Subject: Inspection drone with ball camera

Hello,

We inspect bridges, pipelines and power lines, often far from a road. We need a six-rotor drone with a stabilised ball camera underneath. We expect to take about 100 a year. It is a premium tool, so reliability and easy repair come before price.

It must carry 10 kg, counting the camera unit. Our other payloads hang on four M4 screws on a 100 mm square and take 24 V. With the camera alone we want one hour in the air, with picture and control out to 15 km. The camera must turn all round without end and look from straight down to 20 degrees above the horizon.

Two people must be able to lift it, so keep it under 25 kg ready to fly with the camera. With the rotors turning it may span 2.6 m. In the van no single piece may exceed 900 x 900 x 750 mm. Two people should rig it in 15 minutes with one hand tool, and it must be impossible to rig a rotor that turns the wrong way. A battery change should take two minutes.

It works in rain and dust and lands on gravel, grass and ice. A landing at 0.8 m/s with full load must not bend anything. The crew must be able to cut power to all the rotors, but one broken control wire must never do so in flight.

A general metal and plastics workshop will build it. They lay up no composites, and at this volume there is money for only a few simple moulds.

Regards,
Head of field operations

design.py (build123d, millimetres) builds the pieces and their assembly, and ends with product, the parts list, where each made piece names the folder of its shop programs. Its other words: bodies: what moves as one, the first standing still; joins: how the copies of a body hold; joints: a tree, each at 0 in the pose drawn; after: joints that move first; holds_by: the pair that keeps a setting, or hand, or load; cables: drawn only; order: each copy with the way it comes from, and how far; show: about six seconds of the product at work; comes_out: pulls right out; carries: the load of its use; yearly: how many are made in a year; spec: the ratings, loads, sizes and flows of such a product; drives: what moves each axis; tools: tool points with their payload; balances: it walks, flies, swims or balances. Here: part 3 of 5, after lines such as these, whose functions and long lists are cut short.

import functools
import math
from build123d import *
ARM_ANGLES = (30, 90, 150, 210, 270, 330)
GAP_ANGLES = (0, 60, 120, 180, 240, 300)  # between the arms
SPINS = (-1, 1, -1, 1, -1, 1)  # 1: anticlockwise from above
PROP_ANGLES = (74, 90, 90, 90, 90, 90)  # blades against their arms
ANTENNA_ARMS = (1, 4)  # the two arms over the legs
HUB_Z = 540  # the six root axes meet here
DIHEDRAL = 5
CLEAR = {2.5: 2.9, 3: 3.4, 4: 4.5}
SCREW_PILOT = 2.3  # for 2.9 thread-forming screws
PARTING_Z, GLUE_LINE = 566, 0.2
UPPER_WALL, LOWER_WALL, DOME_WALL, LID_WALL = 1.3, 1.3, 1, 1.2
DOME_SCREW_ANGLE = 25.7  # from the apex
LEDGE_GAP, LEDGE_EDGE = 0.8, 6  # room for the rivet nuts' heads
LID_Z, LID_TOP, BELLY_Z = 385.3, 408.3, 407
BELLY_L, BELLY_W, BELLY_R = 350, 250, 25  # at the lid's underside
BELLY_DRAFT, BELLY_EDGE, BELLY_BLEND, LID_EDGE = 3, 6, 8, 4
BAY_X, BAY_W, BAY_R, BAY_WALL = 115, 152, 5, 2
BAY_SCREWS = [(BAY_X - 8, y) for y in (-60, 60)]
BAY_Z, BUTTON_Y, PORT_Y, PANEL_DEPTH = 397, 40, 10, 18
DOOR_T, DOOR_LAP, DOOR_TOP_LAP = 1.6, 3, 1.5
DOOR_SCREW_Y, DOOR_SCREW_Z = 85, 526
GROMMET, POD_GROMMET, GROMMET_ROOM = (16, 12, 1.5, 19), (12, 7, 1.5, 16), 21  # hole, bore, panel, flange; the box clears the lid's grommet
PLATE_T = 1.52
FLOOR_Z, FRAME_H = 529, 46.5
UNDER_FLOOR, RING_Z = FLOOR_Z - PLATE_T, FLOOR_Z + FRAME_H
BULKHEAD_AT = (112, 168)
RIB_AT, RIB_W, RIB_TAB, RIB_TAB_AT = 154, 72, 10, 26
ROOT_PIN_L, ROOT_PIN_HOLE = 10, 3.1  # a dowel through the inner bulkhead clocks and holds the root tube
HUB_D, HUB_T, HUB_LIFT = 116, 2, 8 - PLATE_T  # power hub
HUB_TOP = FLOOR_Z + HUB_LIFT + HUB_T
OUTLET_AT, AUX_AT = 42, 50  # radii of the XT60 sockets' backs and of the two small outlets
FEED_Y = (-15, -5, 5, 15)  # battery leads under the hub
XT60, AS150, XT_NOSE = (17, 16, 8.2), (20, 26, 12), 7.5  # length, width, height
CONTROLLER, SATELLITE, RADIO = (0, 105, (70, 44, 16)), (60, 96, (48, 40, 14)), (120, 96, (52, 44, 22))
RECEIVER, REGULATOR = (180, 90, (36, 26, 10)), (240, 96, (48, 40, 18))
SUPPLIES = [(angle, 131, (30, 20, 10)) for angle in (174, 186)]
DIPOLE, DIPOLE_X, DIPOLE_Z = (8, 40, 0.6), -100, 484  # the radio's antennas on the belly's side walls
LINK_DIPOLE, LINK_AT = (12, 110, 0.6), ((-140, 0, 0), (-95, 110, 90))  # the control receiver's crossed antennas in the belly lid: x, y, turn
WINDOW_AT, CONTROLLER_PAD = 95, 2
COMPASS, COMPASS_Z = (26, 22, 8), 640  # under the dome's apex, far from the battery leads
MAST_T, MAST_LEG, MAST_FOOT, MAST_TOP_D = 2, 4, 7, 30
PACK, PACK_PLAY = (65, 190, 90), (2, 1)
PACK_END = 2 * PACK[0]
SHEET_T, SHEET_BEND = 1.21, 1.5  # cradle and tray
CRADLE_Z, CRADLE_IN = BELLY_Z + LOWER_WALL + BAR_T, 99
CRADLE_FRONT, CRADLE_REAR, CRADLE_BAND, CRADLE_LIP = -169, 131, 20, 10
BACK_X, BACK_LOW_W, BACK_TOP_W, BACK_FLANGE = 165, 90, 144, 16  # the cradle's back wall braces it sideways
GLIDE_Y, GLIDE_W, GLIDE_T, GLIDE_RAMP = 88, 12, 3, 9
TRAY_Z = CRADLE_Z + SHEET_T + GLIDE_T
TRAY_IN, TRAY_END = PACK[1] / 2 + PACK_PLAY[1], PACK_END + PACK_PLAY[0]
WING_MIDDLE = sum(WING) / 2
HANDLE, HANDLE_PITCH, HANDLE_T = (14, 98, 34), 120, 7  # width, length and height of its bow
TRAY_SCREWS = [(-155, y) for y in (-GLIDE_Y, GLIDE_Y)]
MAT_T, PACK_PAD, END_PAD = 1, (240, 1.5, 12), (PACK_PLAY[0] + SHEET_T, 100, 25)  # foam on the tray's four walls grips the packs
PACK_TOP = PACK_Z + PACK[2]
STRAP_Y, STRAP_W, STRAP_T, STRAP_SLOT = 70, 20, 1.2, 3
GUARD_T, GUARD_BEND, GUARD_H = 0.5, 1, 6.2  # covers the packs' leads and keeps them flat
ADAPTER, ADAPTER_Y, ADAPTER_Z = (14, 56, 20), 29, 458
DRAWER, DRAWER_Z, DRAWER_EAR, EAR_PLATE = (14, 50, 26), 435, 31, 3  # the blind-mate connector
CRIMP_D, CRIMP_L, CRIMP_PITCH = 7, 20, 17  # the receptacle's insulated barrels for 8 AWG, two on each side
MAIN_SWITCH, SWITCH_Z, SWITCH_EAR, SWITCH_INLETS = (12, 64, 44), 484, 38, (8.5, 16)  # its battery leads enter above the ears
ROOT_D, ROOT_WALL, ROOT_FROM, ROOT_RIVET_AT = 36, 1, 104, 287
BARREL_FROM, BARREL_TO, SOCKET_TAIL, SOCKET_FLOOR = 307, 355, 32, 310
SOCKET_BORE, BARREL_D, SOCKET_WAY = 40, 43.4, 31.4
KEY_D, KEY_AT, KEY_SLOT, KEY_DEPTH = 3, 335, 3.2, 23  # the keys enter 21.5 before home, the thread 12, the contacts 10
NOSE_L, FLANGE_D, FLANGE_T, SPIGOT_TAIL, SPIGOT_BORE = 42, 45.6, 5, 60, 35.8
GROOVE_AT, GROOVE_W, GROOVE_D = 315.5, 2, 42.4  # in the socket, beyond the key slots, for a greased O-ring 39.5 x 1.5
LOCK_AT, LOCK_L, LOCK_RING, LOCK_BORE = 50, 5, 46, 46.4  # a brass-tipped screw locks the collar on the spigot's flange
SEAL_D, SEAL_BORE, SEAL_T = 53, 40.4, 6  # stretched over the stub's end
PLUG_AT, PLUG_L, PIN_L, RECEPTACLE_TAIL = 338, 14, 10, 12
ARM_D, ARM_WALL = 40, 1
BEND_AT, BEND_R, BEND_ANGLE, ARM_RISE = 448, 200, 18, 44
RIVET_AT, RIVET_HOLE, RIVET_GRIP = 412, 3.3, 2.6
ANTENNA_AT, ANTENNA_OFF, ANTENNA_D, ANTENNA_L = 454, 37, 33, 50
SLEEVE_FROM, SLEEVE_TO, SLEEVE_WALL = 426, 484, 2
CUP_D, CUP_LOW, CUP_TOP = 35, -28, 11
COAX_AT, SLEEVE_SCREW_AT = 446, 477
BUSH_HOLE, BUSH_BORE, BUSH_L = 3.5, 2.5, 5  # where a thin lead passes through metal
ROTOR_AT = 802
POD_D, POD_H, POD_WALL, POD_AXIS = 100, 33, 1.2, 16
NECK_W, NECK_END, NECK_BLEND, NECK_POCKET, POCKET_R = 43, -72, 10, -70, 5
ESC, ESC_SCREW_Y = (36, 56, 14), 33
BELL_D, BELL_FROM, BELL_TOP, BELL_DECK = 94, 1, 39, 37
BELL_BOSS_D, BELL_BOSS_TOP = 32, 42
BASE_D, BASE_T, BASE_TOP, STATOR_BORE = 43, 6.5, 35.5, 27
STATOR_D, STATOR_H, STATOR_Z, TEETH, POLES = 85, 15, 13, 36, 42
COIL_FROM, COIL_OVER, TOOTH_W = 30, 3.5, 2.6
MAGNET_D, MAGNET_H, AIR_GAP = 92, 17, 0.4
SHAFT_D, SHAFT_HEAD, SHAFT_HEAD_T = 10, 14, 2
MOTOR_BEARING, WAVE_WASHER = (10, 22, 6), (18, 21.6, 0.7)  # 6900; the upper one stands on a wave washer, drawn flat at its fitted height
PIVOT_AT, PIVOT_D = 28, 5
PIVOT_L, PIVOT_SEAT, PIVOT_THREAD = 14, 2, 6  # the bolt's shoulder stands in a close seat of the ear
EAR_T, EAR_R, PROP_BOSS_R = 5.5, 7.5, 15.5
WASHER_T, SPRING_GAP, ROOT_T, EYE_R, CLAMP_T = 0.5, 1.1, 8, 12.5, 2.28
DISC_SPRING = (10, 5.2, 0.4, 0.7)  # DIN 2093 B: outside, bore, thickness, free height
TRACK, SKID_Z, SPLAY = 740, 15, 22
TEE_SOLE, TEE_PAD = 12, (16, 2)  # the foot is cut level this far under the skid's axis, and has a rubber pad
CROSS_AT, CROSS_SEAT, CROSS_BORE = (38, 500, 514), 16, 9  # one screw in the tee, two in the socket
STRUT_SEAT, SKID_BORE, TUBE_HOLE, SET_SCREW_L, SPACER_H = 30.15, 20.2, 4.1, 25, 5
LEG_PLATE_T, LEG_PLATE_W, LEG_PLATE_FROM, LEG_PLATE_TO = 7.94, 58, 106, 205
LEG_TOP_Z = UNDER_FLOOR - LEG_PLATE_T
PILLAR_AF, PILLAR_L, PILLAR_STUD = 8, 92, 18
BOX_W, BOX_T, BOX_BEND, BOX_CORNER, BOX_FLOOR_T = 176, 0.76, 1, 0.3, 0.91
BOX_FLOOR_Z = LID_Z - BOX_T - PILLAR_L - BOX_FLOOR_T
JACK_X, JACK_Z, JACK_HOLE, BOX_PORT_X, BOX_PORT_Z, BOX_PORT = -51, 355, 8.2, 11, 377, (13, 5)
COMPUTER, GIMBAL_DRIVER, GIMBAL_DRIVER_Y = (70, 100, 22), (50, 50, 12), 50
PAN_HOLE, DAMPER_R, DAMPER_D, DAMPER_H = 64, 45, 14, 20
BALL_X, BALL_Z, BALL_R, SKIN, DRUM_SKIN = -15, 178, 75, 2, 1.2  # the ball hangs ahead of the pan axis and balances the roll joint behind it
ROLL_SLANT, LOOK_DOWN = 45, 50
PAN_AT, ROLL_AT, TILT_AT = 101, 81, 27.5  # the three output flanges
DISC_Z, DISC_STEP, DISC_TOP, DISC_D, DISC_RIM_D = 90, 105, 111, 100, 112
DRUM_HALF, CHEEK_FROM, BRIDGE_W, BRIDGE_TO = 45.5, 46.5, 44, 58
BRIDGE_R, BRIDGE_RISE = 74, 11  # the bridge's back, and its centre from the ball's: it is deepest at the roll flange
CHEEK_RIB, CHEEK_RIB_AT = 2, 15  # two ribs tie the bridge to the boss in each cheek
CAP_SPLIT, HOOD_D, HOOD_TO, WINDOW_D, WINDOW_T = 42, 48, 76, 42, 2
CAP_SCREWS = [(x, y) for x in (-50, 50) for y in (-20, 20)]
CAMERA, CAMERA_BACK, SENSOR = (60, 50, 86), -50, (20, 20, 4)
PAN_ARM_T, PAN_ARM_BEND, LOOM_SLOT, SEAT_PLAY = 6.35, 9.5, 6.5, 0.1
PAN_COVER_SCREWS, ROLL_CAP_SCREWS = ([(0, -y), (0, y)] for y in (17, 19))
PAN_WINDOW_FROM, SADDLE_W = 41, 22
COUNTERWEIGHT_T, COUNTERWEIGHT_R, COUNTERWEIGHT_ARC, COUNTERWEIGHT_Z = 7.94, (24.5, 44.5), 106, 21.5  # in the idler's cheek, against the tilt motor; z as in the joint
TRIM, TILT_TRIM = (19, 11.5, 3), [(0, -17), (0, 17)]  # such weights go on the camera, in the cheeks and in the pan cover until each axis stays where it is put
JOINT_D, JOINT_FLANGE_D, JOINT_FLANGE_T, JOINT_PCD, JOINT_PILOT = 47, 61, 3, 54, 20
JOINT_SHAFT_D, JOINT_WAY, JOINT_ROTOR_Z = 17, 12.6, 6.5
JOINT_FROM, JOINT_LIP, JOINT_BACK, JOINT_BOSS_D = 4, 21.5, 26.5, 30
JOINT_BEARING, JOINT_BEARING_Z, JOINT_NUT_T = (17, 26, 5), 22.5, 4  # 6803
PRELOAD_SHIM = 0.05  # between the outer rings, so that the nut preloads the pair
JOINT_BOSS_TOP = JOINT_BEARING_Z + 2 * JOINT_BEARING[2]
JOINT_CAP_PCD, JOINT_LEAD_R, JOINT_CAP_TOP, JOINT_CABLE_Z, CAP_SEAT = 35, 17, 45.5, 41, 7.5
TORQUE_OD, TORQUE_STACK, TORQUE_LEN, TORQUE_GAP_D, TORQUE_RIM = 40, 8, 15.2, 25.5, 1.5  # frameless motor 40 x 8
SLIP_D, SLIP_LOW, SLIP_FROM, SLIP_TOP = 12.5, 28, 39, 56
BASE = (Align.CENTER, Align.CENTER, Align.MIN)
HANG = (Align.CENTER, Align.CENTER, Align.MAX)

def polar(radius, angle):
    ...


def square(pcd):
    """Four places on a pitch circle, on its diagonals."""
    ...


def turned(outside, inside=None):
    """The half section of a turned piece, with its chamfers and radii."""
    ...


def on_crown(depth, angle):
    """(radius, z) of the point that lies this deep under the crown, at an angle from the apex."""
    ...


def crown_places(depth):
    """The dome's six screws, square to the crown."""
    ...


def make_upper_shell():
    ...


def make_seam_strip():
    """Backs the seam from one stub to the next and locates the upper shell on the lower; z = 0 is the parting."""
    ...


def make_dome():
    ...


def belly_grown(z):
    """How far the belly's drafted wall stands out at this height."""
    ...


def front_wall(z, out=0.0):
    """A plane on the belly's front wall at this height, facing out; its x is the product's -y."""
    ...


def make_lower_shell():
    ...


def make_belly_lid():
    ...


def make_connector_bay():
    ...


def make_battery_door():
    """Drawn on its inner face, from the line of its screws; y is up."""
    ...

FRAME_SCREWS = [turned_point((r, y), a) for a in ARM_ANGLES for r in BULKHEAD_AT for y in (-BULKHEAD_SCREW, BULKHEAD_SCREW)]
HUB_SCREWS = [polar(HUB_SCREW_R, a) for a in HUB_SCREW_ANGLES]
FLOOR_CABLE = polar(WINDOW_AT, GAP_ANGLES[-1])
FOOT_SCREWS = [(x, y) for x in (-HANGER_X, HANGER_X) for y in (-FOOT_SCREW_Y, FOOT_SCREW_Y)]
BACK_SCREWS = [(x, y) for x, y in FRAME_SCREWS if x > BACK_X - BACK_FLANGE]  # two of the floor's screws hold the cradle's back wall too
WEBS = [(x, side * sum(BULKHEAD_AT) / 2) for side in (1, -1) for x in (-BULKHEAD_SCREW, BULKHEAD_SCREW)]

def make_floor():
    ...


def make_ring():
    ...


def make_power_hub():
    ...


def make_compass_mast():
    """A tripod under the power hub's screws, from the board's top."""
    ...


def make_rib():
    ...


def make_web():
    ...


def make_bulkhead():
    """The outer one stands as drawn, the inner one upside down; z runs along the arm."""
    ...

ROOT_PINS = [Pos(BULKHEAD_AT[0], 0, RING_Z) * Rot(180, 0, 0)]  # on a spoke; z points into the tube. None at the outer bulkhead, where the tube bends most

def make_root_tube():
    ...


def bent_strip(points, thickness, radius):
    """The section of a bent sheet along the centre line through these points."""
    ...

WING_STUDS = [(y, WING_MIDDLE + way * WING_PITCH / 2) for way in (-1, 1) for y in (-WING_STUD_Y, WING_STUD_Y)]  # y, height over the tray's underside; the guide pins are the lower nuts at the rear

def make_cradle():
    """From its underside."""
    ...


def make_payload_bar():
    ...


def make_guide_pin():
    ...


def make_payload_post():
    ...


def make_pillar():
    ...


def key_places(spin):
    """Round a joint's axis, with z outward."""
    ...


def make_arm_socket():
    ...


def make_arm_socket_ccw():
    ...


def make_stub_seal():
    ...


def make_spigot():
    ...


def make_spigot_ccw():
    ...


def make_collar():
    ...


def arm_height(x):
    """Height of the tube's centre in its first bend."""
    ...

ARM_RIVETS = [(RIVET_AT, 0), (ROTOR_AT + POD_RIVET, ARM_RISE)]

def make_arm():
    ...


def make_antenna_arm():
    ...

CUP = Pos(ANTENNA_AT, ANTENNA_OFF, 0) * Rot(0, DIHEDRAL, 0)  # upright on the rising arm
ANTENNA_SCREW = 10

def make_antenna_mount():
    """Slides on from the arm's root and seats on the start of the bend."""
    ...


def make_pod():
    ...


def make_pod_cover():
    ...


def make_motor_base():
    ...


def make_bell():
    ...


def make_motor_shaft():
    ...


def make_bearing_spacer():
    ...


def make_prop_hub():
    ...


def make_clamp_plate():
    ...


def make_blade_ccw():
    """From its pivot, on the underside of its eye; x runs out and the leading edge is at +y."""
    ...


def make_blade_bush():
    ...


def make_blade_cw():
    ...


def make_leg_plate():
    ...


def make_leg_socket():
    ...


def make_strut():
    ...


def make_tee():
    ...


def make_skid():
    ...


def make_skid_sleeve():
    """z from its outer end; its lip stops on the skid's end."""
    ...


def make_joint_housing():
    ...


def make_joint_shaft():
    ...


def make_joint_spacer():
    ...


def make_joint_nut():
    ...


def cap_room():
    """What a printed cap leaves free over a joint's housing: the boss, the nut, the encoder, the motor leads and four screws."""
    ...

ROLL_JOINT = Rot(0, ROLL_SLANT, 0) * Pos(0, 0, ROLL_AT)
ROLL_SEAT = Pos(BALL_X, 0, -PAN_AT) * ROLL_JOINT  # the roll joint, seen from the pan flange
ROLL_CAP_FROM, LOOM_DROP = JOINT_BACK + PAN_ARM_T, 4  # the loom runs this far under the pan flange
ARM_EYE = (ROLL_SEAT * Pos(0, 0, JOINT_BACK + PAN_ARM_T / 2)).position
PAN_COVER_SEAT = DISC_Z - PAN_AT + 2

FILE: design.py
def make_pan_cover():
    """The dish round the pan flange. It slides over the pan arm from the front; z as in the pan joint."""
    wall, (low, step, top) = DRUM_SKIN, (z - PAN_AT for z in (DISC_Z, DISC_STEP, DISC_TOP))
    with BuildPart() as cover:
        revolve(turned([(DISC_D, low, -1.5), (DISC_D + 6, step), (DISC_RIM_D, step), (DISC_RIM_D, top)],
                       [(DISC_RIM_D - 2 * wall, top), (DISC_RIM_D - 2 * wall, step + wall), (DISC_D + 6 - 2 * wall, step + wall), (DISC_D - 2 * wall, low + wall), (0, low + wall)]), Axis.Z)
        with BuildSketch(Plane.XZ):  # saddle from the rim to the roll cap
            Polygon((DISC_D / 2, 0), (DISC_RIM_D / 2 + 7, 0), (DISC_RIM_D / 2 + 1, top - 2), (DISC_D / 2 + 2, top - 2), align=None)
        extrude(amount=SADDLE_W / 2, both=True)
        with Locations(ROLL_SEAT):
            Cylinder(JOINT_D / 2 + 0.3, 2 * JOINT_CAP_TOP, align=BASE, mode=Mode.SUBTRACT)
        with Locations((PAN_WINDOW_FROM, 0, 0.3)):  # the arm passes here, and rain drains
            Box(JOINT_D, JOINT_D + 0.6, JOINT_D, align=(Align.MIN, Align.CENTER, Align.MAX), mode=Mode.SUBTRACT)
        with Locations(*[(x, y, low) for x, y in PAN_COVER_SCREWS]):
            Cylinder(4.5, -PAN_ARM_T - low, align=BASE)
            Cylinder(3.1, PAN_COVER_SEAT - low, align=BASE, mode=Mode.SUBTRACT)
            Cylinder(CLEAR[3] / 2, -low, align=BASE, mode=Mode.SUBTRACT)
    return cover.part


def make_roll_cap():
    """Stands on the pan arm over the roll joint's encoder; z as in the joint."""
    pilot = (JOINT_BOSS_D - 0.4, JOINT_BOSS_TOP + PRELOAD_SHIM)
    with BuildPart() as cap:
        revolve(turned([pilot, (pilot[0], ROLL_CAP_FROM), (JOINT_D, ROLL_CAP_FROM), (JOINT_D, JOINT_CAP_TOP, -3)]), Axis.Z)
        add(cap_room(), mode=Mode.SUBTRACT)
        with Locations(*[(x, y, ROLL_CAP_FROM) for x, y in square(JOINT_CAP_PCD)]):  # the joint's screws bear on the arm itself
            Cylinder(2.6, CAP_SEAT, mode=Mode.SUBTRACT)
        with Locations(*[(x, y, JOINT_CAP_TOP) for x, y in ROLL_CAP_SCREWS]):
            CounterBoreHole(CLEAR[2.5] / 2, 2.6, JOINT_CAP_TOP - ROLL_CAP_FROM - CAP_SEAT)
        with Locations(ROLL_SEAT.inverse() * Pos(0, 0, -LOOM_DROP) * Rot(0, 90, 0)):  # way for the loom
            Cylinder(LOOM_SLOT / 2, ARM_EYE.X - 3, align=BASE, mode=Mode.SUBTRACT)
    return cap.part


TILT_JOINT = Rot(-90, 0, 0) * Pos(0, 0, TILT_AT) * Rot(0, 0, 90)  # its -x side looks toward the roll joint
COUNTERWEIGHT_SCREWS = [polar(32, way * 32) for way in (-1, 1)]


def make_counterweight():
    with BuildPart() as weight:
        with BuildSketch() as sector:
            Circle(COUNTERWEIGHT_R[1])
            Circle(COUNTERWEIGHT_R[0], mode=Mode.SUBTRACT)
            Polygon((0, 0), *[polar(2 * BALL_R, way * COUNTERWEIGHT_ARC / 2) for way in (-1, 1)], align=None, mode=Mode.INTERSECT)
            fillet([v for v in sector.vertices() if abs(v.Y) > 1], 2)
            with Locations(*COUNTERWEIGHT_SCREWS):
                Circle(CLEAR[3] / 2, mode=Mode.SUBTRACT)
        extrude(amount=COUNTERWEIGHT_T)
    return weight.part


def make_yoke_half():
    """z along the roll axis, y along the tilt axis; the other half is the same, turned about z."""
    clear, boss = BALL_R + 1, TILT_AT + JOINT_BACK
    bosses = [TILT_JOINT * Pos(x, y, COUNTERWEIGHT_Z + COUNTERWEIGHT_T) for x, y in COUNTERWEIGHT_SCREWS]
    ball = lambda radius: Solid.make_sphere(radius, Plane(Rot(-90, 0, 0) * Rot(0, 0, 90)))
    with BuildPart() as yoke:
        add(ball(BALL_R))
        split(bisect_by=Plane.XZ.offset(-CHEEK_FROM), keep=Keep.BOTTOM)
        with BuildPart(mode=Mode.SUBTRACT):
            add(ball(BALL_R - SKIN))
            with Locations(TILT_JOINT * Pos(0, 0, JOINT_BACK)):  # boss over the tilt joint
                Cylinder(JOINT_D / 2, BALL_R, align=BASE, mode=Mode.SUBTRACT)
            with BuildSketch(*[Plane.YZ.offset(x) for x in (-CHEEK_RIB_AT, CHEEK_RIB_AT)]):
                Polygon((boss, 0), (BALL_R, 0), (BALL_R, BALL_R), (CHEEK_FROM, BALL_R), (CHEEK_FROM, JOINT_D / 2 + 8), (boss, JOINT_D / 2 - 3), align=None)
            extrude(amount=CHEEK_RIB / 2, both=True, mode=Mode.SUBTRACT)
            with Locations(*bosses):  # for the counterweight
                Cylinder(3.5, BALL_R, align=BASE, mode=Mode.SUBTRACT)
        with Locations(*bosses):
            Cylinder(SCREW_PILOT / 2, 8.8, align=BASE, mode=Mode.SUBTRACT)
        with BuildPart():  # bridge over the ball
            with Locations((0, 0, BRIDGE_RISE)):
                add(ball(BRIDGE_R))
            add(ball(BALL_R - 1), mode=Mode.SUBTRACT)
            Box(BRIDGE_W, BRIDGE_TO, ROLL_AT, align=(Align.CENTER, Align.MIN, Align.MIN), mode=Mode.INTERSECT)
            with Locations((0, 0, ROLL_AT)):
                Cylinder(JOINT_FLANGE_D / 2, 14, align=HANG)
            with BuildPart(mode=Mode.SUBTRACT):
                add(ball(clear))
                split(bisect_by=Plane.XZ.offset(-CHEEK_FROM), keep=Keep.TOP)
            split(bisect_by=Plane.XZ.offset(-0.1), keep=Keep.BOTTOM)
        with Locations(TILT_JOINT):
            add(cap_room(), mode=Mode.SUBTRACT)
            with Locations(Pos(-JOINT_LEAD_R, 0, JOINT_CABLE_Z - 2) * Rot(0, -90, 0)):
                Cylinder(2.2, 7, align=BASE, mode=Mode.SUBTRACT)
        with Locations((0, 0, ROLL_AT)):
            Hole(JOINT_PILOT / 2 + 0.15, 1.8)
            Hole(JOINT_WAY / 2, 8)
            with Locations(*square(JOINT_PCD)):
                Hole(SCREW_PILOT / 2, 8)
        with BuildSketch(Plane.YZ):  # cable groove under the bridge
            Circle(clear + 2.8)
            Circle(BALL_R - 5, mode=Mode.SUBTRACT)
            Polygon((0, 0), polar(2 * BALL_R, 44), (0, 2 * BALL_R), align=None, mode=Mode.INTERSECT)
        extrude(amount=1.6, both=True, mode=Mode.SUBTRACT)
    return yoke.part


def drum(wall=0.0):
    """The part of the ball that tilts; z is the line of sight."""
    with BuildPart() as body:
        Sphere(BALL_R - wall, rotation=(90, 0, 0))
        Box(2 * BALL_R + 2, 2 * (DRUM_HALF - wall), 2 * BALL_R + 2, mode=Mode.INTERSECT)
    return body.part


def make_camera_shell():
    well = JOINT_FLANGE_D / 2 + 1
    sides = [Rot(way * 90, 0, 0) for way in (1, -1)]
    with BuildPart() as shell:
        add(drum())
        with BuildPart(mode=Mode.SUBTRACT):
            add(drum(DRUM_SKIN))
            with Locations(*[side * Pos(0, 0, CAMERA[1] / 2) for side in sides]):  # wells for the tilt joints
                Cylinder(well + DRUM_SKIN, BALL_R, align=BASE, mode=Mode.SUBTRACT)
            with Locations(*[(x + math.copysign(6, x), y, CAP_SPLIT) for x, y in CAP_SCREWS]):  # screw bosses
                Box(20, 8, 10, align=HANG, mode=Mode.SUBTRACT)
        split(bisect_by=Plane.XY.offset(CAP_SPLIT), keep=Keep.BOTTOM)
        with Locations(*[side * Pos(0, 0, TILT_AT) for side in sides]):
            Cylinder(well, BALL_R, align=BASE, mode=Mode.SUBTRACT)
            Hole(JOINT_PILOT / 2 + 0.15, 3)
            with Locations(*square(JOINT_PCD)):
                Hole(CLEAR[3] / 2, 3)
        with Locations(*[(x, y, CAP_SPLIT) for x, y in CAP_SCREWS]):
            Hole(SCREW_PILOT / 2, 8.5)
    return shell.part


def make_lens_cap():
    with BuildPart() as cap:
        add(drum())
        with BuildPart(mode=Mode.SUBTRACT):
            add(drum(DRUM_SKIN))
            with Locations(*[(x, y, 0) for x, y in CAP_SCREWS]):
                Cylinder(4.5, BALL_R, align=BASE, mode=Mode.SUBTRACT)
        split(bisect_by=Plane.XY.offset(CAP_SPLIT))
        with Locations((0, 0, HOOD_TO)):
            Cylinder(HOOD_D / 2, 7.5, align=HANG)
            CounterBoreHole(WINDOW_D / 2 - 2, WINDOW_D / 2 + 0.6, WINDOW_T + 2, 10)
        with Locations(*[(x, y, CAP_SPLIT + 3) for x, y in CAP_SCREWS]):
            Cylinder(3.1, BALL_R, align=BASE, mode=Mode.SUBTRACT)
            Hole(CLEAR[3] / 2, 4)
    return cap.part


# ================================================================ standard parts
BUTTON_HEAD = {2.5: (4.7, 1.4, 1.5), 3: (5.7, 1.65, 2), 4: (7.6, 2.2, 2.5)}  # ISO 7380: diameter, height, key
CAP_HEAD = {2.5: (4.5, 2.5, 2), 3: (5.5, 3, 2.5), 4: (7, 4, 3)}  # ISO 4762


def keyed(outline, key, depth):
    """A turned screw with a hexagon socket in its top."""
    with BuildPart() as screw:
        revolve(turned(outline), Axis.Z)
        with BuildSketch(Plane.XY.offset(outline[-1][1])):
            RegularPolygon(key / 2, 6, major_radius=False)
        extrude(amount=-depth, mode=Mode.SUBTRACT)
    return screw.part


def make_button_screw(d, length):
    head, high, key = BUTTON_HEAD[d]
    return keyed([(d, -length, 0.12 * d), (d, 0), (head, 0), (head, 0.15 * high), (0.85 * head, 0.55 * high), (1.3 * key, high)], key, 0.65 * high)


def make_cap_screw(d, length):
    head, high, key = CAP_HEAD[d]
    return keyed([(d, -length, 0.12 * d), (d, 0), (head, 0), (head, high, 0.25)], key, 0.55 * high)


def make_countersunk_screw(length):
    return keyed([(4, -length, 0.4), (4, -2.48), (8.96, 0)], 2.5, 1.7)  # ISO 10642 M4


def make_set_screw(length):
    return keyed([(4, -length, 0.45), (4, 0)], 2, min(3, length / 2))  # ISO 4026 M4


def make_shoulder_screw():
    """From the end of its shoulder."""
    return keyed([(4, -PIVOT_THREAD, 0.4), (4, -1), (3, -1), (3, 0), (PIVOT_D - 0.02, 0), (PIVOT_D - 0.02, PIVOT_L), (9, PIVOT_L), (9, PIVOT_L + 4, 0.4)], 2.5, 2.4)


def make_tapping_screw(length):
    with BuildPart() as screw:
        revolve(turned([(0.6, -length), (2.9, 2.3 - length), (2.9, 0), (5.5, 0), (5.5, 1.4), (3.6, 2.4)]), Axis.Z)
        with Locations((0, 0, 2.4)):
            with PolarLocations(0, 2, 0, 180):
                Box(2.8, 0.6, 1.3, align=HANG, mode=Mode.SUBTRACT)
    return screw.part


def make_turned(outside, inside=None):
    with BuildPart() as piece:
        revolve(turned(outside, inside), Axis.Z)
    return piece.part


def make_disc_spring():
    """Drawn unloaded; two stand in series, pressed down to half their travel by the clamp plate."""
    outside, bore, thickness, height = DISC_SPRING
    return make_turned([(outside, 0), (outside, thickness)], [(bore, height), (bore, height - thickness)])


def make_washer(bore, outside, thickness):
    return make_turned([(outside, 0), (outside, thickness)], [(bore, thickness), (bore, 0)])


def make_panel_nut(d, across, high):
    with BuildPart() as nut:
        with BuildSketch():
            RegularPolygon(across / 2, 6, major_radius=False)
            Circle(d / 2, mode=Mode.SUBTRACT)
        extrude(amount=high)
    return nut.part


def make_lock_nut(d, across, flats, high):
    """ISO 10511."""
    with BuildPart() as nut:
        with BuildSketch():
            RegularPolygon(across / 2, 6, major_radius=False)
        extrude(amount=flats)
        revolve(turned([(0.94 * across, 0), (0.94 * across, high, 0.4)]), Axis.Z)
        Cylinder(d / 2, high, align=BASE, mode=Mode.SUBTRACT)
    return nut.part


def make_inner_ring(bearing, shoulder):
    return make_washer(bearing[0], shoulder, bearing[2])


def make_outer_ring(bearing, shoulder):
    _, outside, width = bearing
    return make_turned([(outside, 0, 0.3), (outside, width, 0.3)], [(shoulder + 0.1, width), (shoulder + 0.1, 0)])


def make_o_ring():
    with BuildPart() as ring:
        Torus((39.5 + 1.5) / 2, 1.5 / 2)
    return ring.part

def make_blind_rivet():
    """As set, with the stub of its mandrel."""
    with BuildPart() as rivet:
        with BuildSketch(Plane.XZ):
            with BuildLine():
                Polyline((3.35, 0.45), (3.35, 0), (1.6, 0), (1.6, -RIVET_GRIP))
                Spline((1.6, -RIVET_GRIP), (2.3, -RIVET_GRIP - 1.3), (1.7, -RIVET_GRIP - 3.2), tangents=((1, 0), (-0.2, -1)))
                Polyline((1.7, -RIVET_GRIP - 3.2), (1.4, -RIVET_GRIP - 4.4), (0, -RIVET_GRIP - 4.4), (0, 0.4), (1, 0.4), (1, 1.3))
                ThreePointArc((1, 1.3), (2.15, 1.05), (3.35, 0.45))
            make_face()
        revolve(axis=Axis.Z)
    return rivet.part


def make_rivet_nut():
    """Closed at its end. Setting swells it to the hole; the fold behind the sheet is left out"""
    return make_turned([(4.96, -12, 0.3), (4.96, 0), (8, 0), (8, 0.8)], [(3.7, 0.8), (3.7, -4.5), (3, -4.5), (3, -10.5), (0, -10.5)])


def make_thumb_screw(d, length):
    """DIN 464."""
    high, rim = {3: (7.5, 2.5), 4: (9.5, 3.5)}[d]
    return make_turned([(d, -length, 0.1 * d), (d, 0), (2 * d, 0), (2 * d, high - rim), (4 * d, high - rim, 0.3), (4 * d, high, 0.3)])


def make_grommet(hole, bore, panel, flange):
    """The panel lies from z = 0 down."""
    with BuildPart() as grommet:
        with Locations((0, 0, 1), (0, 0, -panel - 1)):
            Cylinder(flange / 2, 2)
        fillet(grommet.edges(), 0.8)
        Cylinder(hole / 2, panel, align=HANG)
        Cylinder(bore / 2, 20, mode=Mode.SUBTRACT)
        fillet(grommet.edges().filter_by(GeomType.CIRCLE).filter_by(lambda e: abs(e.radius - bore / 2) < 0.01), 0.4)
    return grommet.part


# ================================================================ bought units
def make_stator_stack():
    with BuildPart() as stack:
        with BuildSketch():
            Circle(STATOR_D / 2)
            Circle(STATOR_D / 2 - 1.2, mode=Mode.SUBTRACT)
            with PolarLocations(STATOR_D / 2, TEETH, 180 / TEETH):
                Rectangle(4, 1.6, mode=Mode.SUBTRACT)
            with PolarLocations(COIL_FROM - 1, TEETH):
                Rectangle(STATOR_D / 2 - COIL_FROM, TOOTH_W, align=(Align.MIN, Align.CENTER))
            Circle(COIL_FROM)
            Circle(STATOR_BORE / 2, mode=Mode.SUBTRACT)
            with PolarLocations((COIL_FROM + STATOR_BORE / 2) / 2, 8):
                Circle(5, mode=Mode.SUBTRACT)
        extrude(amount=STATOR_H)
    return stack.part


def make_stator_coils():
    with BuildPart() as coils:
        with BuildSketch(*[Plane(Rot(0, 0, 360 / TEETH * k) * Plane.YZ.offset(COIL_FROM + 0.4).location) for k in range(TEETH)]):
            with Locations((0, STATOR_H / 2)):
                SlotOverall(STATOR_H + 2 * COIL_OVER, TOOTH_W + 2.4, rotation=90)
                Rectangle(TOOTH_W, STATOR_H, mode=Mode.SUBTRACT)
        extrude(amount=STATOR_D / 2 - COIL_FROM - 2)
        with Locations((0, 0, -COIL_OVER + 0.5)):  # links between the coils
            Cylinder(COIL_FROM + 2, 1.5, align=BASE)
            Cylinder(COIL_FROM - 1, 1.5, align=BASE, mode=Mode.SUBTRACT)
    return coils.part


def magnet_ring(outside, inside, high, poles, gaps_at, gap):
    with BuildPart() as ring:
        with BuildSketch():
            Circle(outside / 2)
            Circle(inside / 2, mode=Mode.SUBTRACT)
            with PolarLocations(gaps_at / 2, poles):
                Rectangle(4, gap, mode=Mode.SUBTRACT)
        extrude(amount=high)
    return ring.part


def make_magnet_ring():
    return magnet_ring(MAGNET_D, STATOR_D + 2 * AIR_GAP, MAGNET_H, POLES, STATOR_D + 2 * AIR_GAP, 1.2)


def make_torque_rotor():
    return magnet_ring(TORQUE_GAP_D - 0.8, JOINT_SHAFT_D + 0.03, TORQUE_STACK + 4, 14, TORQUE_GAP_D - 0.8, 0.5)


def make_torque_stator():
    """Stack and end windings; the stack's lower face lies on z = 0."""
    over, coil_d, coil_bore = (TORQUE_LEN - TORQUE_STACK) / 2, TORQUE_OD - 2 * TORQUE_RIM, TORQUE_GAP_D + 2.6
    with BuildPart() as stator:
        revolve(turned([(coil_d, -over, 1), (coil_d, 0), (TORQUE_OD, 0), (TORQUE_OD, TORQUE_STACK), (coil_d, TORQUE_STACK), (coil_d, TORQUE_STACK + over, 1)],
                       [(coil_bore, TORQUE_STACK + over, 1), (coil_bore, TORQUE_STACK), (TORQUE_GAP_D, TORQUE_STACK), (TORQUE_GAP_D, 0), (coil_bore, 0), (coil_bore, -over, 1)]), Axis.Z)
        with PolarLocations(TORQUE_GAP_D / 2, 12):
            Box(2.4, 1.2, TORQUE_STACK, align=BASE, mode=Mode.SUBTRACT)
    return stator.part


def make_encoder_reader():
    """Hangs from z = 0, beside the joint's axis."""
    with BuildPart() as reader:
        with Locations((9.6, 0, 0)):
            Box(5.6, 12, 1.6, align=HANG)
            Box(5, 5, 4.5, align=HANG)
    return reader.part


def make_slip_ring_case():
    with BuildPart() as case:
        revolve(turned([(SLIP_D, SLIP_FROM), (SLIP_D, JOINT_CAP_TOP), (22, JOINT_CAP_TOP), (22, JOINT_CAP_TOP + 2), (SLIP_D, JOINT_CAP_TOP + 2), (SLIP_D, SLIP_TOP, 0.5)]), Axis.Z)
        with Locations((0, 0, SLIP_FROM)):
            Cylinder(2.55, 12, align=BASE, mode=Mode.SUBTRACT)
    return case.part


def make_slip_ring_rotor():
    return make_turned([(SLIP_D, SLIP_LOW, 0.5), (SLIP_D, SLIP_FROM - 0.2), (5, SLIP_FROM - 0.2), (5, SLIP_FROM + 11.8)])


def make_damper():
    with BuildPart() as damper:
        revolve(turned([(DAMPER_D, 0), (DAMPER_D, 3), (DAMPER_D - 4, DAMPER_H / 2, -6), (DAMPER_D, DAMPER_H - 3), (DAMPER_D, DAMPER_H)]), Axis.Z)
        with Locations((0, 0, 0), (0, 0, DAMPER_H)):
            Cylinder(1.5, 12, mode=Mode.SUBTRACT)
    return damper.part


def make_camera():
    with BuildPart() as camera:
        with Locations((0, 0, CAMERA_BACK)):
            Box(*CAMERA, align=BASE)
        chamfer(camera.edges().filter_by(Axis.Z), 3)
        with Locations((0, 0, CAMERA_BACK + CAMERA[2])):
            Cylinder(18, 30, align=BASE)
            with Locations((0, 0, 30)):
                Cylinder(15, 1.5, align=HANG, mode=Mode.SUBTRACT)
        with Locations(*[Rot(way * 90, 0, 0) * Pos(x, y, CAMERA[1] / 2) for way in (1, -1) for x, y in square(JOINT_PCD)]):
            Hole(1.5, 6)
    return camera.part


def make_case(size, sockets=(), fins=0):
    """A boxed module standing on z = 0, with plain blocks for sockets (x, y) on its top and cooling grooves across its +x half."""
    length, width, high = size
    with BuildPart() as case:
        with BuildSketch():
            RectangleRounded(length, width, 3)
        extrude(amount=high)
        chamfer(case.edges().group_by(Axis.Z)[-1], 0.8)
        for x, y in sockets:
            with Locations((x, y, high)):
                Box(5, 8, 1, align=BASE)
        for k in range(fins):
            with Locations((length / 2 - 5 - 4 * k, 0, high)):
                Box(2, width + 2, 4, align=HANG, mode=Mode.SUBTRACT)
    return case.part


def make_speed_controller():
    """Hangs from z = 0 by its two ears."""
    with BuildPart() as controller:
        with BuildSketch():
            RectangleRounded(*ESC[:2], 3)
        extrude(amount=-ESC[2])
        with BuildSketch():
            SlotCenterToCenter(2 * ESC_SCREW_Y, 10, rotation=90)
            with GridLocations(0, 2 * ESC_SCREW_Y, 1, 2):
                Circle(CLEAR[3] / 2, mode=Mode.SUBTRACT)
        extrude(amount=-2)
    return controller.part


def arm_contacts(grow=0.0):
    """Two power pins, a coaxial contact and two signal pins of the arm connector, from z = 0 down."""
    with BuildPart() as pins:
        for d, places in ((4, [(0, -6), (0, 6)]), (3, [(8, 0)]), (1.2, [(-8, -2), (-8, 2)])):
            with Locations(*places):
                Cylinder(d / 2 + grow, PIN_L + 10 * grow, align=HANG)
    return pins.part


def make_arm_receptacle():
    floor = SOCKET_FLOOR - PLUG_AT
    with BuildPart() as receptacle:
        revolve(turned([(SOCKET_WAY - 0.2, floor - RECEPTACLE_TAIL, 0.5), (SOCKET_WAY - 0.2, floor), (38, floor), (38, floor + 2), (30, floor + 2), (30, 0, 1)]), Axis.Z)
        add(arm_contacts(0.05), mode=Mode.SUBTRACT)
    return receptacle.part


def make_arm_plug():
    with BuildPart() as plug:
        revolve(turned([(SPIGOT_BORE - 0.2, 0), (SPIGOT_BORE - 0.2, PLUG_L, 0.5)]), Axis.Z)
        add(arm_contacts())
    return plug.part


def xt_section(size, inset=0.0):
    """The keyed section of an XT connector, lying on z = 0 and seen along x."""
    with BuildSketch(Plane.YZ) as section:
        with Locations((0, size[2] / 2)):
            Rectangle(size[1] - 2 * inset, size[2] - 2 * inset)
        chamfer(section.vertices().group_by(Axis.X)[-1], size[2] / 4)
    return section.sketch


def make_xt60_socket():
    with BuildPart() as socket:
        extrude(xt_section(XT60), XT60[0], dir=(1, 0, 0))
        with Locations((XT60[0], 0, 0)):
            add(xt_nose(XT60), mode=Mode.SUBTRACT)
    return socket.part


def xt_nose(size, tight=0.0):
    with BuildPart() as nose:
        extrude(xt_section(size, 1 - tight), XT_NOSE, dir=(-1, 0, 0))
    return nose.part


def make_xt_plug(size):
    """Its nose points to -x from the socket's mouth."""
    with BuildPart() as plug:
        extrude(xt_section(size), size[0] - 4, dir=(1, 0, 0))
        add(xt_nose(size, 0.015))
    return plug.part


ADAPTER_MOUTHS = [Pos((ADAPTER[0] + AS150[2]) / 2, y, ADAPTER[2]) * Rot(0, -90, 0) for y in (-AS150[1] / 2 - 0.5, AS150[1] / 2 + 0.5)]


def make_series_adapter():
    """Its back lies on x = 0; two sockets face up."""
    with BuildPart() as adapter:
        Box(*ADAPTER, align=(Align.MIN, Align.CENTER, Align.MIN))
        with Locations(*ADAPTER_MOUTHS):
            add(xt_nose(AS150), mode=Mode.SUBTRACT)
    return adapter.part


def make_wall_unit(size, ear):
    """A case that stands on z = 0, with two ears for M3 studs; x is its height on the wall."""
    deep, wide, high = size
    with BuildPart() as unit:
        with BuildSketch():
            RectangleRounded(high, wide, 3)
        extrude(amount=deep)
        with BuildSketch():
            SlotCenterToCenter(2 * ear, 10, rotation=90)
            with GridLocations(0, 2 * ear, 1, 2):
                Circle(CLEAR[3] / 2, mode=Mode.SUBTRACT)
        extrude(amount=EAR_PLATE)
    return unit.part


TRAY_WALL = TRAY_END + 2 * SHEET_T  # the outer faces of the tray's front and back
DRAWER_PINS = (BACK_X - TRAY_WALL - DRAWER[0], *DRAWER[1:])


def drawer_contacts(grow=0.0):
    """Four power pins, the block of signal pins and two pointed guide pins that lead them, from z = 0 up."""
    with BuildPart() as pins:
        with Locations(*[(4, y) for y in FEED_Y]):
            Cylinder(2.85 + grow, 10 + 10 * grow, align=BASE)
        with Locations((-6, 0)):
            Box(4 + 2 * grow, 16 + 2 * grow, 6 + 10 * grow, align=BASE)
        with Locations((-6, -19), (-6, 19)):
            add(make_turned([(5 + 2 * grow, 0), (5 + 2 * grow, 10), (1 + 2 * grow, 12.5 + 10 * grow)]))
    return pins.part


def make_tray_plug():
    """The live half: nothing stands out of it, and each contact lies back in a well of its own."""
    with BuildPart() as plug:
        add(make_wall_unit(DRAWER, DRAWER_EAR))
        with Locations(Pos(0, 0, DRAWER[0]) * Rot(180, 0, 0)):
            add(drawer_contacts(0.05), mode=Mode.SUBTRACT)
    return plug.part


def make_tray_receptacle():
    """The half that is dead without the tray has the pins."""
    with BuildPart() as receptacle:
        add(make_wall_unit(DRAWER_PINS, DRAWER_EAR))
        with Locations((0, 0, DRAWER_PINS[0])):
            add(drawer_contacts())
        with Locations(*[(way * CRIMP_PITCH / 2, 0, MAIN_SWITCH[0] / 2) for way in (-1, 1)]):
            Cylinder(CRIMP_D / 2, DRAWER[1] + 2 * CRIMP_L, rotation=(90, 0, 0))
    return receptacle.part


def make_handle():
    """Stands on z = 0; y runs along it."""
    (wide, long, high), t = HANDLE, HANDLE_T
    half = ((HANDLE_PITCH / 2 + wide / 2, t / 2), ((long - t) / 2, t / 2), ((long - t) / 2, high - t / 2))
    with BuildPart() as handle:
        with BuildSketch(Plane.YZ):
            add(bent_strip([(way * y, z) for way in (-1, 1) for y, z in half[::-way]], t, 3))
        extrude(amount=wide / 2, both=True)
        fillet([e for e in handle.edges() if abs(abs(e.center().X) - wide / 2) < 0.01 and abs(e.center().Y) < half[0][0] - 1], 2)
        with GridLocations(0, HANDLE_PITCH, 1, 2):
            Cylinder(CLEAR[4] / 2, t, align=BASE, mode=Mode.SUBTRACT)
    return handle.part


def make_glide_strip():
    """Trimmed to a ramp at the door, and punched for the tray's screw."""
    with BuildPart() as strip:
        with BuildSketch(Plane.XZ):
            Polygon((CRADLE_FRONT, 0), (CRADLE_REAR, 0), (CRADLE_REAR, GLIDE_T), (CRADLE_FRONT + GLIDE_RAMP, GLIDE_T), (CRADLE_FRONT, 0.2), align=None)
        extrude(amount=GLIDE_W / 2, both=True)
        with Locations((TRAY_SCREWS[0][0], 0)):
            Cylinder(3, GLIDE_T, align=BASE, mode=Mode.SUBTRACT)
    return strip.part


def make_pad(size):
    with BuildPart() as pad:
        Box(*size, align=HANG)
    return pad.part


def make_pack():
    with BuildPart() as pack:
        Box(*PACK, align=BASE)
        fillet(pack.edges().filter_by(Axis.Y), 5)
    return pack.part


def make_strap():
    """Round the tray, the packs and the guard's tabs, from the tray's underside."""
    high = PACK_TOP + GUARD_T - TRAY_Z
    with BuildPart() as strap:
        with BuildSketch(Plane.XZ):
            with Locations((0, high / 2)):
                RectangleRounded(2 * (PACK_END + STRAP_T), high + 2 * STRAP_T, STRAP_T)
                Rectangle(2 * PACK_END, high, mode=Mode.SUBTRACT)
        extrude(amount=STRAP_W / 2, both=True)
    return strap.part


def make_dome_tape():
    """Lies inside the ring of screws."""
    low, high = DOME_WALL + LEDGE_GAP, DOME_WALL + LEDGE_GAP - 1.2
    with BuildPart() as tape:
        with BuildSketch(Plane.XZ):
            Polygon(*[on_crown(depth, DOME_SCREW_ANGLE + past) for depth, past in ((low, -1.7), (low, -1), (high, -1), (high, -1.7))], align=None)
        revolve(axis=Axis.Z)
    return tape.part


def make_antenna():
    with BuildPart() as antenna:
        revolve(turned([(8, -8), (8, 0), (ANTENNA_D, 0), (ANTENNA_D, ANTENNA_L, -3)]), Axis.Z)
        with GridLocations(2 * ANTENNA_SCREW, 0, 2, 1):
            Cylinder(1.25, 6, align=BASE, mode=Mode.SUBTRACT)
    return antenna.part


def make_dipole(size):
    with BuildPart() as antenna:
        with BuildSketch():
            RectangleRounded(*size[:2], 1)
        extrude(amount=size[2])
    return antenna.part


def make_arming_button():
    return make_turned([(10, -PANEL_DEPTH), (10, -12), (12, -12), (12, 0), (14, 0), (14, 1.5, 0.8), (9, 1.5), (9, 1.8, 0.2)])


def make_service_socket():
    return make_turned([(10, -PANEL_DEPTH), (10, -8), (12, -8), (12, 0), (15, 0), (15, 2), (12, 2), (12, 7, 0.4)], [(9.6, 7), (9.6, 0), (0, 0)])


def make_jack():
    return make_turned([(6.5, -13), (6.5, -8), (8, -8), (8, 0), (10, 0), (10, 2, 0.4)], [(5.6, 2), (5.6, -7), (0, -7)])


# ================================================================ places
OVER = Rot(180, 0, 0)  # upside down
UPRIGHT = Plane((0, 0, 0), x_dir=(0, 1, 0), z_dir=(1, 0, 0)).location  # a plate's y up, its z outward
FRAME_MIDDLE = FLOOR_Z + FRAME_H / 2


def along(x):
    """On an arm's root axis, with z outward."""
    return Pos(x, 0, 0) * Rot(0, 90, 0)


def on_each(frames, *places):
    return [frame * place for frame in frames for place in places]


def at_height(z, points):
    return [Pos(x, y, z) for x, y in points]


def on_floor(unit, lift=0.0):
    return Rot(0, 0, unit[0]) * Pos(unit[1], 0, FLOOR_Z + lift)


SPOKES = [Rot(0, 0, a) for a in ARM_ANGLES]
ARMS = on_each(SPOKES, Pos(0, 0, HUB_Z) * Rot(0, -DIHEDRAL, 0))
SIDE_ARMS = [ARMS[k] for k in ANTENNA_ARMS]
PODS = on_each(ARMS, Pos(ROTOR_AT, 0, ARM_RISE - POD_AXIS))
MOTORS = on_each(PODS, Pos(0, 0, POD_H))
ROTORS = [motor * Rot(0, 0, angle) for motor, angle in zip(MOTORS, PROP_ANGLES)]
HUBS = on_each(ROTORS, Pos(0, 0, BELL_BOSS_TOP))
PIVOTS = on_each(HUBS, *[Rot(0, 0, a) * Pos(PIVOT_AT, 0, EAR_T) for a in (0, 180)])
BLADES = on_each(PIVOTS, Pos(0, 0, WASHER_T))
DISCS = [Pos(0, 0, ROOT_T + SPRING_GAP / 2) * turn * Pos(0, 0, -DISC_SPRING[3]) for turn in (Rot(0, 0, 0), OVER)]
MOTOR_BEARINGS = on_each(MOTORS, Pos(0, 0, 0), Pos(0, 0, BASE_TOP - MOTOR_BEARING[2]))
RIVETS = on_each(ARMS, *[Pos(x, 0, z) * Rot(side * 90, 0, 0) * Pos(0, 0, across / 2) for (x, z), across in zip(ARM_RIVETS, (ARM_D, NECK_W)) for side in (1, -1)])
ROOT_RIVETS = on_each(ARMS, *[Pos(ROOT_RIVET_AT, 0, 0) * Rot(side * 90, 0, 0) * Pos(0, 0, ROOT_D / 2) for side in (1, -1)])
KEYS = [arm * along(KEY_AT) * key for arm, spin in zip(ARMS, SPINS) for key in key_places(spin)]
ANTENNAS = on_each(SIDE_ARMS, CUP * Pos(0, 0, CUP_TOP))
SLEEVE_SCREW = Pos(SLEEVE_SCREW_AT, ARM_D / 2 + SLEEVE_WALL + 0.7, arm_height(SLEEVE_SCREW_AT)) * Rot(-90, 0, 0)

SIDES = [Rot(0, 0, a) for a in (0, 180)]
LEGS = on_each(SIDES, Pos(0, -TRACK / 2, SKID_Z) * Rot(-SPLAY, 0, 0))
TEE_SEAT = Pos(0, -CROSS_SEAT, CROSS_AT[0]) * Rot(90, 0, 0)
LEG_PLATES = on_each(SIDES, Rot(0, 0, 180) * Pos(0, 0, LEG_TOP_Z))
PLAIN_SCREWS = [(x, y) for x, y in FRAME_SCREWS if abs(x) > LEG_PLATE_W / 2 and (x, y) not in BACK_SCREWS]  # the others hold the leg plates or the cradle too

OUTLETS = on_each(SPOKES, Pos(OUTLET_AT, 0, HUB_TOP))
ADAPTERS = [Pos(TRAY_WALL, side * ADAPTER_Y, ADAPTER_Z) for side in (1, -1)]
TRAY_PLUG = Pos(TRAY_WALL, 0, DRAWER_Z) * Rot(0, 90, 0)
WINGS = [Pos(end * TRAY_END, y, TRAY_Z + z) * Rot(0, end * 90, 0) for end in (1, -1) for y, z in WING_STUDS]  # z outward; the first two carry the guide pins
FRONT_WEB = Pos(-TRAY_END - SHEET_T, 0, TRAY_Z + WING_MIDDLE) * Rot(0, -90, 0)
HANDLE_STUDS = [FRONT_WEB * Pos(0, way * HANDLE_PITCH / 2, 0) for way in (-1, 1)]
TRAY_RECEPTACLE, SWITCH = (Pos(BACK_X, 0, z) * Rot(0, 90, 0) * OVER for z in (DRAWER_Z, SWITCH_Z))
EARS = [unit * Pos(0, y, 0) for unit, ear in ((TRAY_PLUG, DRAWER_EAR), (TRAY_RECEPTACLE, DRAWER_EAR), (SWITCH, SWITCH_EAR)) for y in (-ear, ear)]
LINK_DIPOLES = [Pos(x, y, LID_Z + LID_WALL) * Rot(0, 0, turn) for x, y, turn in LINK_AT]
PACK_PLUGS = on_each(ADAPTERS, *ADAPTER_MOUTHS)
DOOR = front_wall(DOOR_SCREW_Z).location
DOOR_SCREWS = [DOOR * Pos(x, 0, 0) for x in (-DOOR_SCREW_Y, DOOR_SCREW_Y)]
DIPOLES = [Pos(DIPOLE_X, side * (BELLY_W / 2 + belly_grown(DIPOLE_Z) - LOWER_WALL), DIPOLE_Z) * Rot(side * (90 - BELLY_DRAFT), 0, 0) for side in (1, -1)]
PANEL = [Pos(BAY_X + 0.3 + BAY_WALL, y, BAY_Z) * Rot(0, 90, 0) for y in (BUTTON_Y, PORT_Y)]
JACK = Pos(JACK_X, -BOX_W / 2, JACK_Z) * Rot(90, 0, 0)
BOX_CEILING, BOX_DECK = LID_Z - BOX_T, BOX_FLOOR_Z + BOX_FLOOR_T
COMPUTER_AT = Pos(0, COMPUTER[1] / 2 - BOX_W / 2 + BOX_T + 0.5, BOX_CEILING) * OVER
GIMBAL_DRIVER_AT = Pos(0, GIMBAL_DRIVER_Y, BOX_CEILING) * OVER

BALL = Pos(BALL_X, 0, BALL_Z)
YOKES = [BALL * Rot(0, ROLL_SLANT, 0) * side for side in SIDES]
SIGHT = BALL * Rot(0, -90 - LOOK_DOWN, 0)
JOINTS = [Pos(0, 0, BALL_Z + PAN_AT), BALL * ROLL_JOINT, *on_each(YOKES, TILT_JOINT)]  # pan, roll, tilt, idler
JOINT_SHAFTS = [*JOINTS[:2], *[SIGHT * Rot(way * 90, 0, 0) * Pos(0, 0, TILT_AT) for way in (-1, 1)]]
DRIVEN = JOINTS[:3]
JOINT_BEARINGS, OUTER_RINGS = (on_each(JOINTS, *[Pos(0, 0, JOINT_BEARING_Z + k * (JOINT_BEARING[2] + shim)) for k in (0, 1)])[:-1] for shim in (0, PRELOAD_SHIM))  # the idler has one
FLANGE_HOLES = at_height(JOINT_FLANGE_T, square(JOINT_PCD))
CAP_SCREW_SEATS = [joint * Pos(x, y, ROLL_CAP_FROM if j == 1 else JOINT_BACK + CAP_SEAT) for j, joint in enumerate(JOINTS) for x, y in square(JOINT_CAP_PCD)]
TRIMS = on_each([SIGHT], *at_height(CAMERA_BACK, TILT_TRIM))
CONTROLLER_SOCKETS = [*[(x, y) for x in (-28, -16, -4, 8) for y in (-12, 12)], (20, 0)]
RECEIVER_SOCKETS, SUPPLY_SOCKETS = [(-10, 0), (10, 0), (0, -7), (0, 7), (10, -8.2)], [(-9, 0), (9, 0)]
RADIO_SOCKETS, SATELLITE_SOCKETS, REGULATOR_SOCKETS = [(-20, -12), (-20, 12), (-20, 0), (-12, -12), (-12, 12)], [(-16, 0), (14, -11), (14, 11)], [(-16, -10), (-16, 10), (-16, 0)]

if __name__ == "__main__":
    bulkhead, rib, web, root_tube, seam_strip = make_bulkhead(), make_rib(), make_web(), make_root_tube(), make_seam_strip()
    socket, socket_ccw, spigot, spigot_ccw = make_arm_socket(), make_arm_socket_ccw(), make_spigot(), make_spigot_ccw()
    seal, collar, arm, antenna_arm = make_stub_seal(), make_collar(), make_arm(), make_antenna_arm()
    bar, post, pillar, bearing_spacer, blade_bush = make_payload_bar(), make_payload_post(), make_pillar(), make_bearing_spacer(), make_blade_bush()
    antenna_mount, pod, pod_cover, motor_base, bell, motor_shaft = make_antenna_mount(), make_pod(), make_pod_cover(), make_motor_base(), make_bell(), make_motor_shaft()
    prop_hub, clamp_plate, blade_ccw, blade_cw = make_prop_hub(), make_clamp_plate(), make_blade_ccw(), make_blade_cw()
    leg_plate, leg_socket, strut, tee, skid, sleeve = make_leg_plate(), make_leg_socket(), make_strut(), make_tee(), make_skid(), make_skid_sleeve()
    joint_housing, joint_shaft, joint_spacer, joint_nut, yoke_half = make_joint_housing(), make_joint_shaft(), make_joint_spacer(), make_joint_nut(), make_yoke_half()

    m3x6, m3x8, m3x10, m3x16 = (make_button_screw(3, length) for length in (6, 8, 10, 16))
    m4x6, m4x8, m4x10, m4x35 = (make_button_screw(4, length) for length in (6, 8, 10, 35))
    cover_screw, hub_screw, cap_screw, antenna_screw = make_button_screw(2.5, 8), make_cap_screw(3, 22), make_cap_screw(2.5, 12), make_cap_screw(2.5, 8)
    tee_screw, pod_grommet, radio_antenna, link_antenna = make_cap_screw(4, 40), make_grommet(*POD_GROMMET), make_dipole(DIPOLE), make_dipole(LINK_DIPOLE)
    sunk_screw, sunk_leg_screw, shoulder_screw = make_countersunk_screw(10), make_countersunk_screw(16), make_shoulder_screw()
    set_screw, lock_screw, door_screw, tray_screw = make_set_screw(SET_SCREW_L), make_set_screw(LOCK_L), make_thumb_screw(3, 10), make_thumb_screw(4, 10)
    tapping_screw, rivet, rivet_nut, o_ring = make_tapping_screw(9.5), make_blind_rivet(), make_rivet_nut(), make_o_ring()
    standoff, spacer, shim, wide_washer = make_washer(3, 4.2, 8), make_washer(4.3, 8, SPACER_H), make_washer(SHAFT_D + 0.1, 13, BELL_DECK - BASE_TOP), make_washer(4.3, 12, 1)
    slip_washer, disc_spring, panel_nut, bush = make_washer(5.3, 10, WASHER_T), make_disc_spring(), make_panel_nut(12, 14, 3), make_washer(BUSH_BORE, BUSH_HOLE - 0.04, BUSH_L)
    stud, ear_stud, rod = make_turned([(4, 0), (4, 16, 0.45)]), make_turned([(3, 0), (3, 10, 0.35)]), make_turned([(4, -PILLAR_STUD, 0.45), (4, 0)])
    dowel, root_pin = (make_turned([(KEY_D, 0, 0.3), (KEY_D, length, 0.3)]) for length in (6, ROOT_PIN_L))
    bar_nut, ear_nut, wave_washer, preload_shim = make_lock_nut(4, 7, 3.2, 5), make_lock_nut(3, 5.5, 2.4, 4), make_washer(*WAVE_WASHER), make_washer(23.5, 25.9, PRELOAD_SHIM)
    glide_strip, pack_pad, end_pad, trim_weight = make_glide_strip(), make_pad(PACK_PAD), make_pad(END_PAD), make_pad(TRIM)
    guide_pin, weight_screw = make_guide_pin(), make_tapping_screw(16)
    tee_pad, supply = make_turned([(TEE_PAD[0], -TEE_PAD[1], 0.6), (TEE_PAD[0], 0)]), make_case(SUPPLIES[0][2], SUPPLY_SOCKETS)
    clinch_nut = make_turned([(5.4, -0.9), (5.4, 0), (7.9, 0), (7.9, 2)], [(4, 2), (4, -0.9)])
    motor_inner, motor_outer = make_inner_ring(MOTOR_BEARING, 13.8), make_outer_ring(MOTOR_BEARING, 13.8)
    joint_inner, joint_outer = make_inner_ring(JOINT_BEARING, 19.9), make_outer_ring(JOINT_BEARING, 19.9)
    stack, coils, magnets, speed_controller = make_stator_stack(), make_stator_coils(), make_magnet_ring(), make_speed_controller()
    receptacle, plug, xt60_socket, xt60_plug, pack_plug = make_arm_receptacle(), make_arm_plug(), make_xt60_socket(), make_xt_plug(XT60), make_xt_plug(AS150)
    adapter, pack, strap, antenna, damper = make_series_adapter(), make_pack(), make_strap(), make_antenna(), make_damper()
    torque_stator, torque_rotor, encoder_ring, reader = make_torque_stator(), make_torque_rotor(), make_washer(13, 20, 1.5), make_encoder_reader()

    assembly = Compound(children=[
        Pos(0, 0, UNDER_FLOOR) * make_floor(),  # Floor-1
        Pos(*FLOOR_CABLE, FLOOR_Z) * make_grommet(*GROMMET),  # Floor grommet-1
        Pos(0, 0, RING_Z) * make_ring(),  # Ring-1
        *[Rot(0, 0, a) * Pos(RIB_AT - PLATE_T / 2, 0, FRAME_MIDDLE) * UPRIGHT * rib for a in GAP_ANGLES],  # Rib
        *[Pos(x - PLATE_T / 2, y, FRAME_MIDDLE) * UPRIGHT * web for x, y in WEBS],  # Web
        *[p * bulkhead for p in on_each(SPOKES, Pos(BULKHEAD_AT[0], 0, FRAME_MIDDLE) * UPRIGHT * OVER, Pos(BULKHEAD_AT[1], 0, FRAME_MIDDLE) * UPRIGHT)],  # Bulkhead
        *[p * OVER * m3x8 for p in at_height(UNDER_FLOOR, PLAIN_SCREWS)],  # Floor screw
        *[p * m3x8 for p in at_height(RING_Z + PLATE_T, FRAME_SCREWS)],  # Ring screw
        *[p * along(ROOT_FROM) * root_tube for p in ARMS],  # Root tube
        *[p * root_pin for p in on_each(SPOKES, *ROOT_PINS)],  # Root pin
        *[p * along(BARREL_FROM) * socket for p, spin in zip(ARMS, SPINS) if spin < 0],  # Arm socket
        *[p * along(BARREL_FROM) * socket_ccw for p, spin in zip(ARMS, SPINS) if spin > 0],  # Arm socket CCW
        *[p * rivet for p in ROOT_RIVETS],  # Socket rivet
        *[p * along(BARREL_FROM - SEAL_T) * seal for p in ARMS],  # Stub seal
        *[p * along(PLUG_AT) * receptacle for p in ARMS],  # Arm receptacle
        *[p * along(GROOVE_AT + GROOVE_W / 2) * o_ring for p in ARMS],  # O-ring
        Pos(0, 0, 0) * make_upper_shell(),  # Upper shell-1
        Pos(0, 0, 0) * make_lower_shell(),  # Lower shell-1
        *[Rot(0, 0, a) * Pos(0, 0, PARTING_Z) * seam_strip for a in GAP_ANGLES],  # Seam strip
        Pos(0, 0, 0) * make_dome(),  # Dome-1
        Pos(0, 0, 0) * make_dome_tape(),  # Dome tape-1
        *[p * rivet_nut for p in crown_places(DOME_WALL + LEDGE_GAP) + DOOR_SCREWS],  # Rivet nut
        *[p * m3x10 for p in crown_places(0)],  # Dome screw
        DOOR * make_battery_door(),  # Battery door-1
        *[p * Pos(0, 0, DOOR_T) * door_screw for p in DOOR_SCREWS],  # Door screw
        Pos(0, 0, 0) * make_belly_lid(),  # Belly lid-1
        Pos(0, 0, 0) * make_connector_bay(),  # Connector bay-1

        *[p * OVER * tapping_screw for p in at_height(LID_Z, BAY_SCREWS)],  # Bay screw
        PANEL[0] * make_arming_button(),  # Arming button-1
        PANEL[1] * make_service_socket(),  # Service socket-1
        *[p * Pos(0, 0, -BAY_WALL) * OVER * panel_nut for p in PANEL],  # Panel nut

        *[p * standoff for p in at_height(UNDER_FLOOR, HUB_SCREWS)],  # Hub standoff
        Pos(0, 0, HUB_TOP - HUB_T) * make_power_hub(),  # Power hub-1
        Pos(0, 0, HUB_TOP) * make_compass_mast(),  # Compass mast-1
        Pos(0, 0, COMPASS_Z) * make_case(COMPASS),  # Compass-1
        *[p * m3x10 for p in at_height(HUB_TOP + MAST_T, HUB_SCREWS)],  # Power hub screw
        *[p * xt60_socket for p in OUTLETS],  # XT60 socket
        *[p * Pos(XT60[0], 0, 0) * xt60_plug for p in OUTLETS],  # XT60 plug
        on_floor(CONTROLLER) * make_case((*CONTROLLER[2][:2], CONTROLLER_PAD)),  # Controller pad-1
        on_floor(CONTROLLER, CONTROLLER_PAD) * make_case(CONTROLLER[2], CONTROLLER_SOCKETS),  # Flight controller-1
        on_floor(SATELLITE) * make_case(SATELLITE[2], SATELLITE_SOCKETS),  # Satellite receiver-1
        on_floor(RADIO) * make_case(RADIO[2], RADIO_SOCKETS, 8),  # Video radio-1
        *[p * radio_antenna for p in DIPOLES],  # Radio antenna
        on_floor(RECEIVER) * make_case(RECEIVER[2], RECEIVER_SOCKETS),  # Control receiver-1
        *[p * link_antenna for p in LINK_DIPOLES],  # Link antenna
        *[on_floor(unit) * supply for unit in SUPPLIES],  # Avionics supply
        on_floor(REGULATOR) * make_case(REGULATOR[2], REGULATOR_SOCKETS, 7),  # Payload regulator-1

        Pos(0, 0, CRADLE_Z) * make_cradle(),  # Cradle-1
        *[p * OVER * clinch_nut for p in at_height(UNDER_FLOOR - SHEET_T, FOOT_SCREWS) + at_height(CRADLE_Z, TRAY_SCREWS)],  # Cradle nut
        *[p * m4x6 for p in at_height(FLOOR_Z, FOOT_SCREWS)],  # Cradle screw
        *[p * OVER * m3x10 for p in at_height(UNDER_FLOOR - SHEET_T, BACK_SCREWS)],  # Back screw
        *[Pos(0, y, TRAY_Z - GLIDE_T) * glide_strip for y in (-GLIDE_Y, GLIDE_Y)],  # Glide strip
        TRAY_RECEPTACLE * make_tray_receptacle(),  # Tray receptacle-1
        SWITCH * make_wall_unit(MAIN_SWITCH, SWITCH_EAR),  # Main switch-1
        *[p * Pos(0, 0, -SHEET_T) * ear_stud for p in EARS],  # Ear stud
        *[p * Pos(0, 0, EAR_PLATE) * ear_nut for p in EARS],  # Ear nut
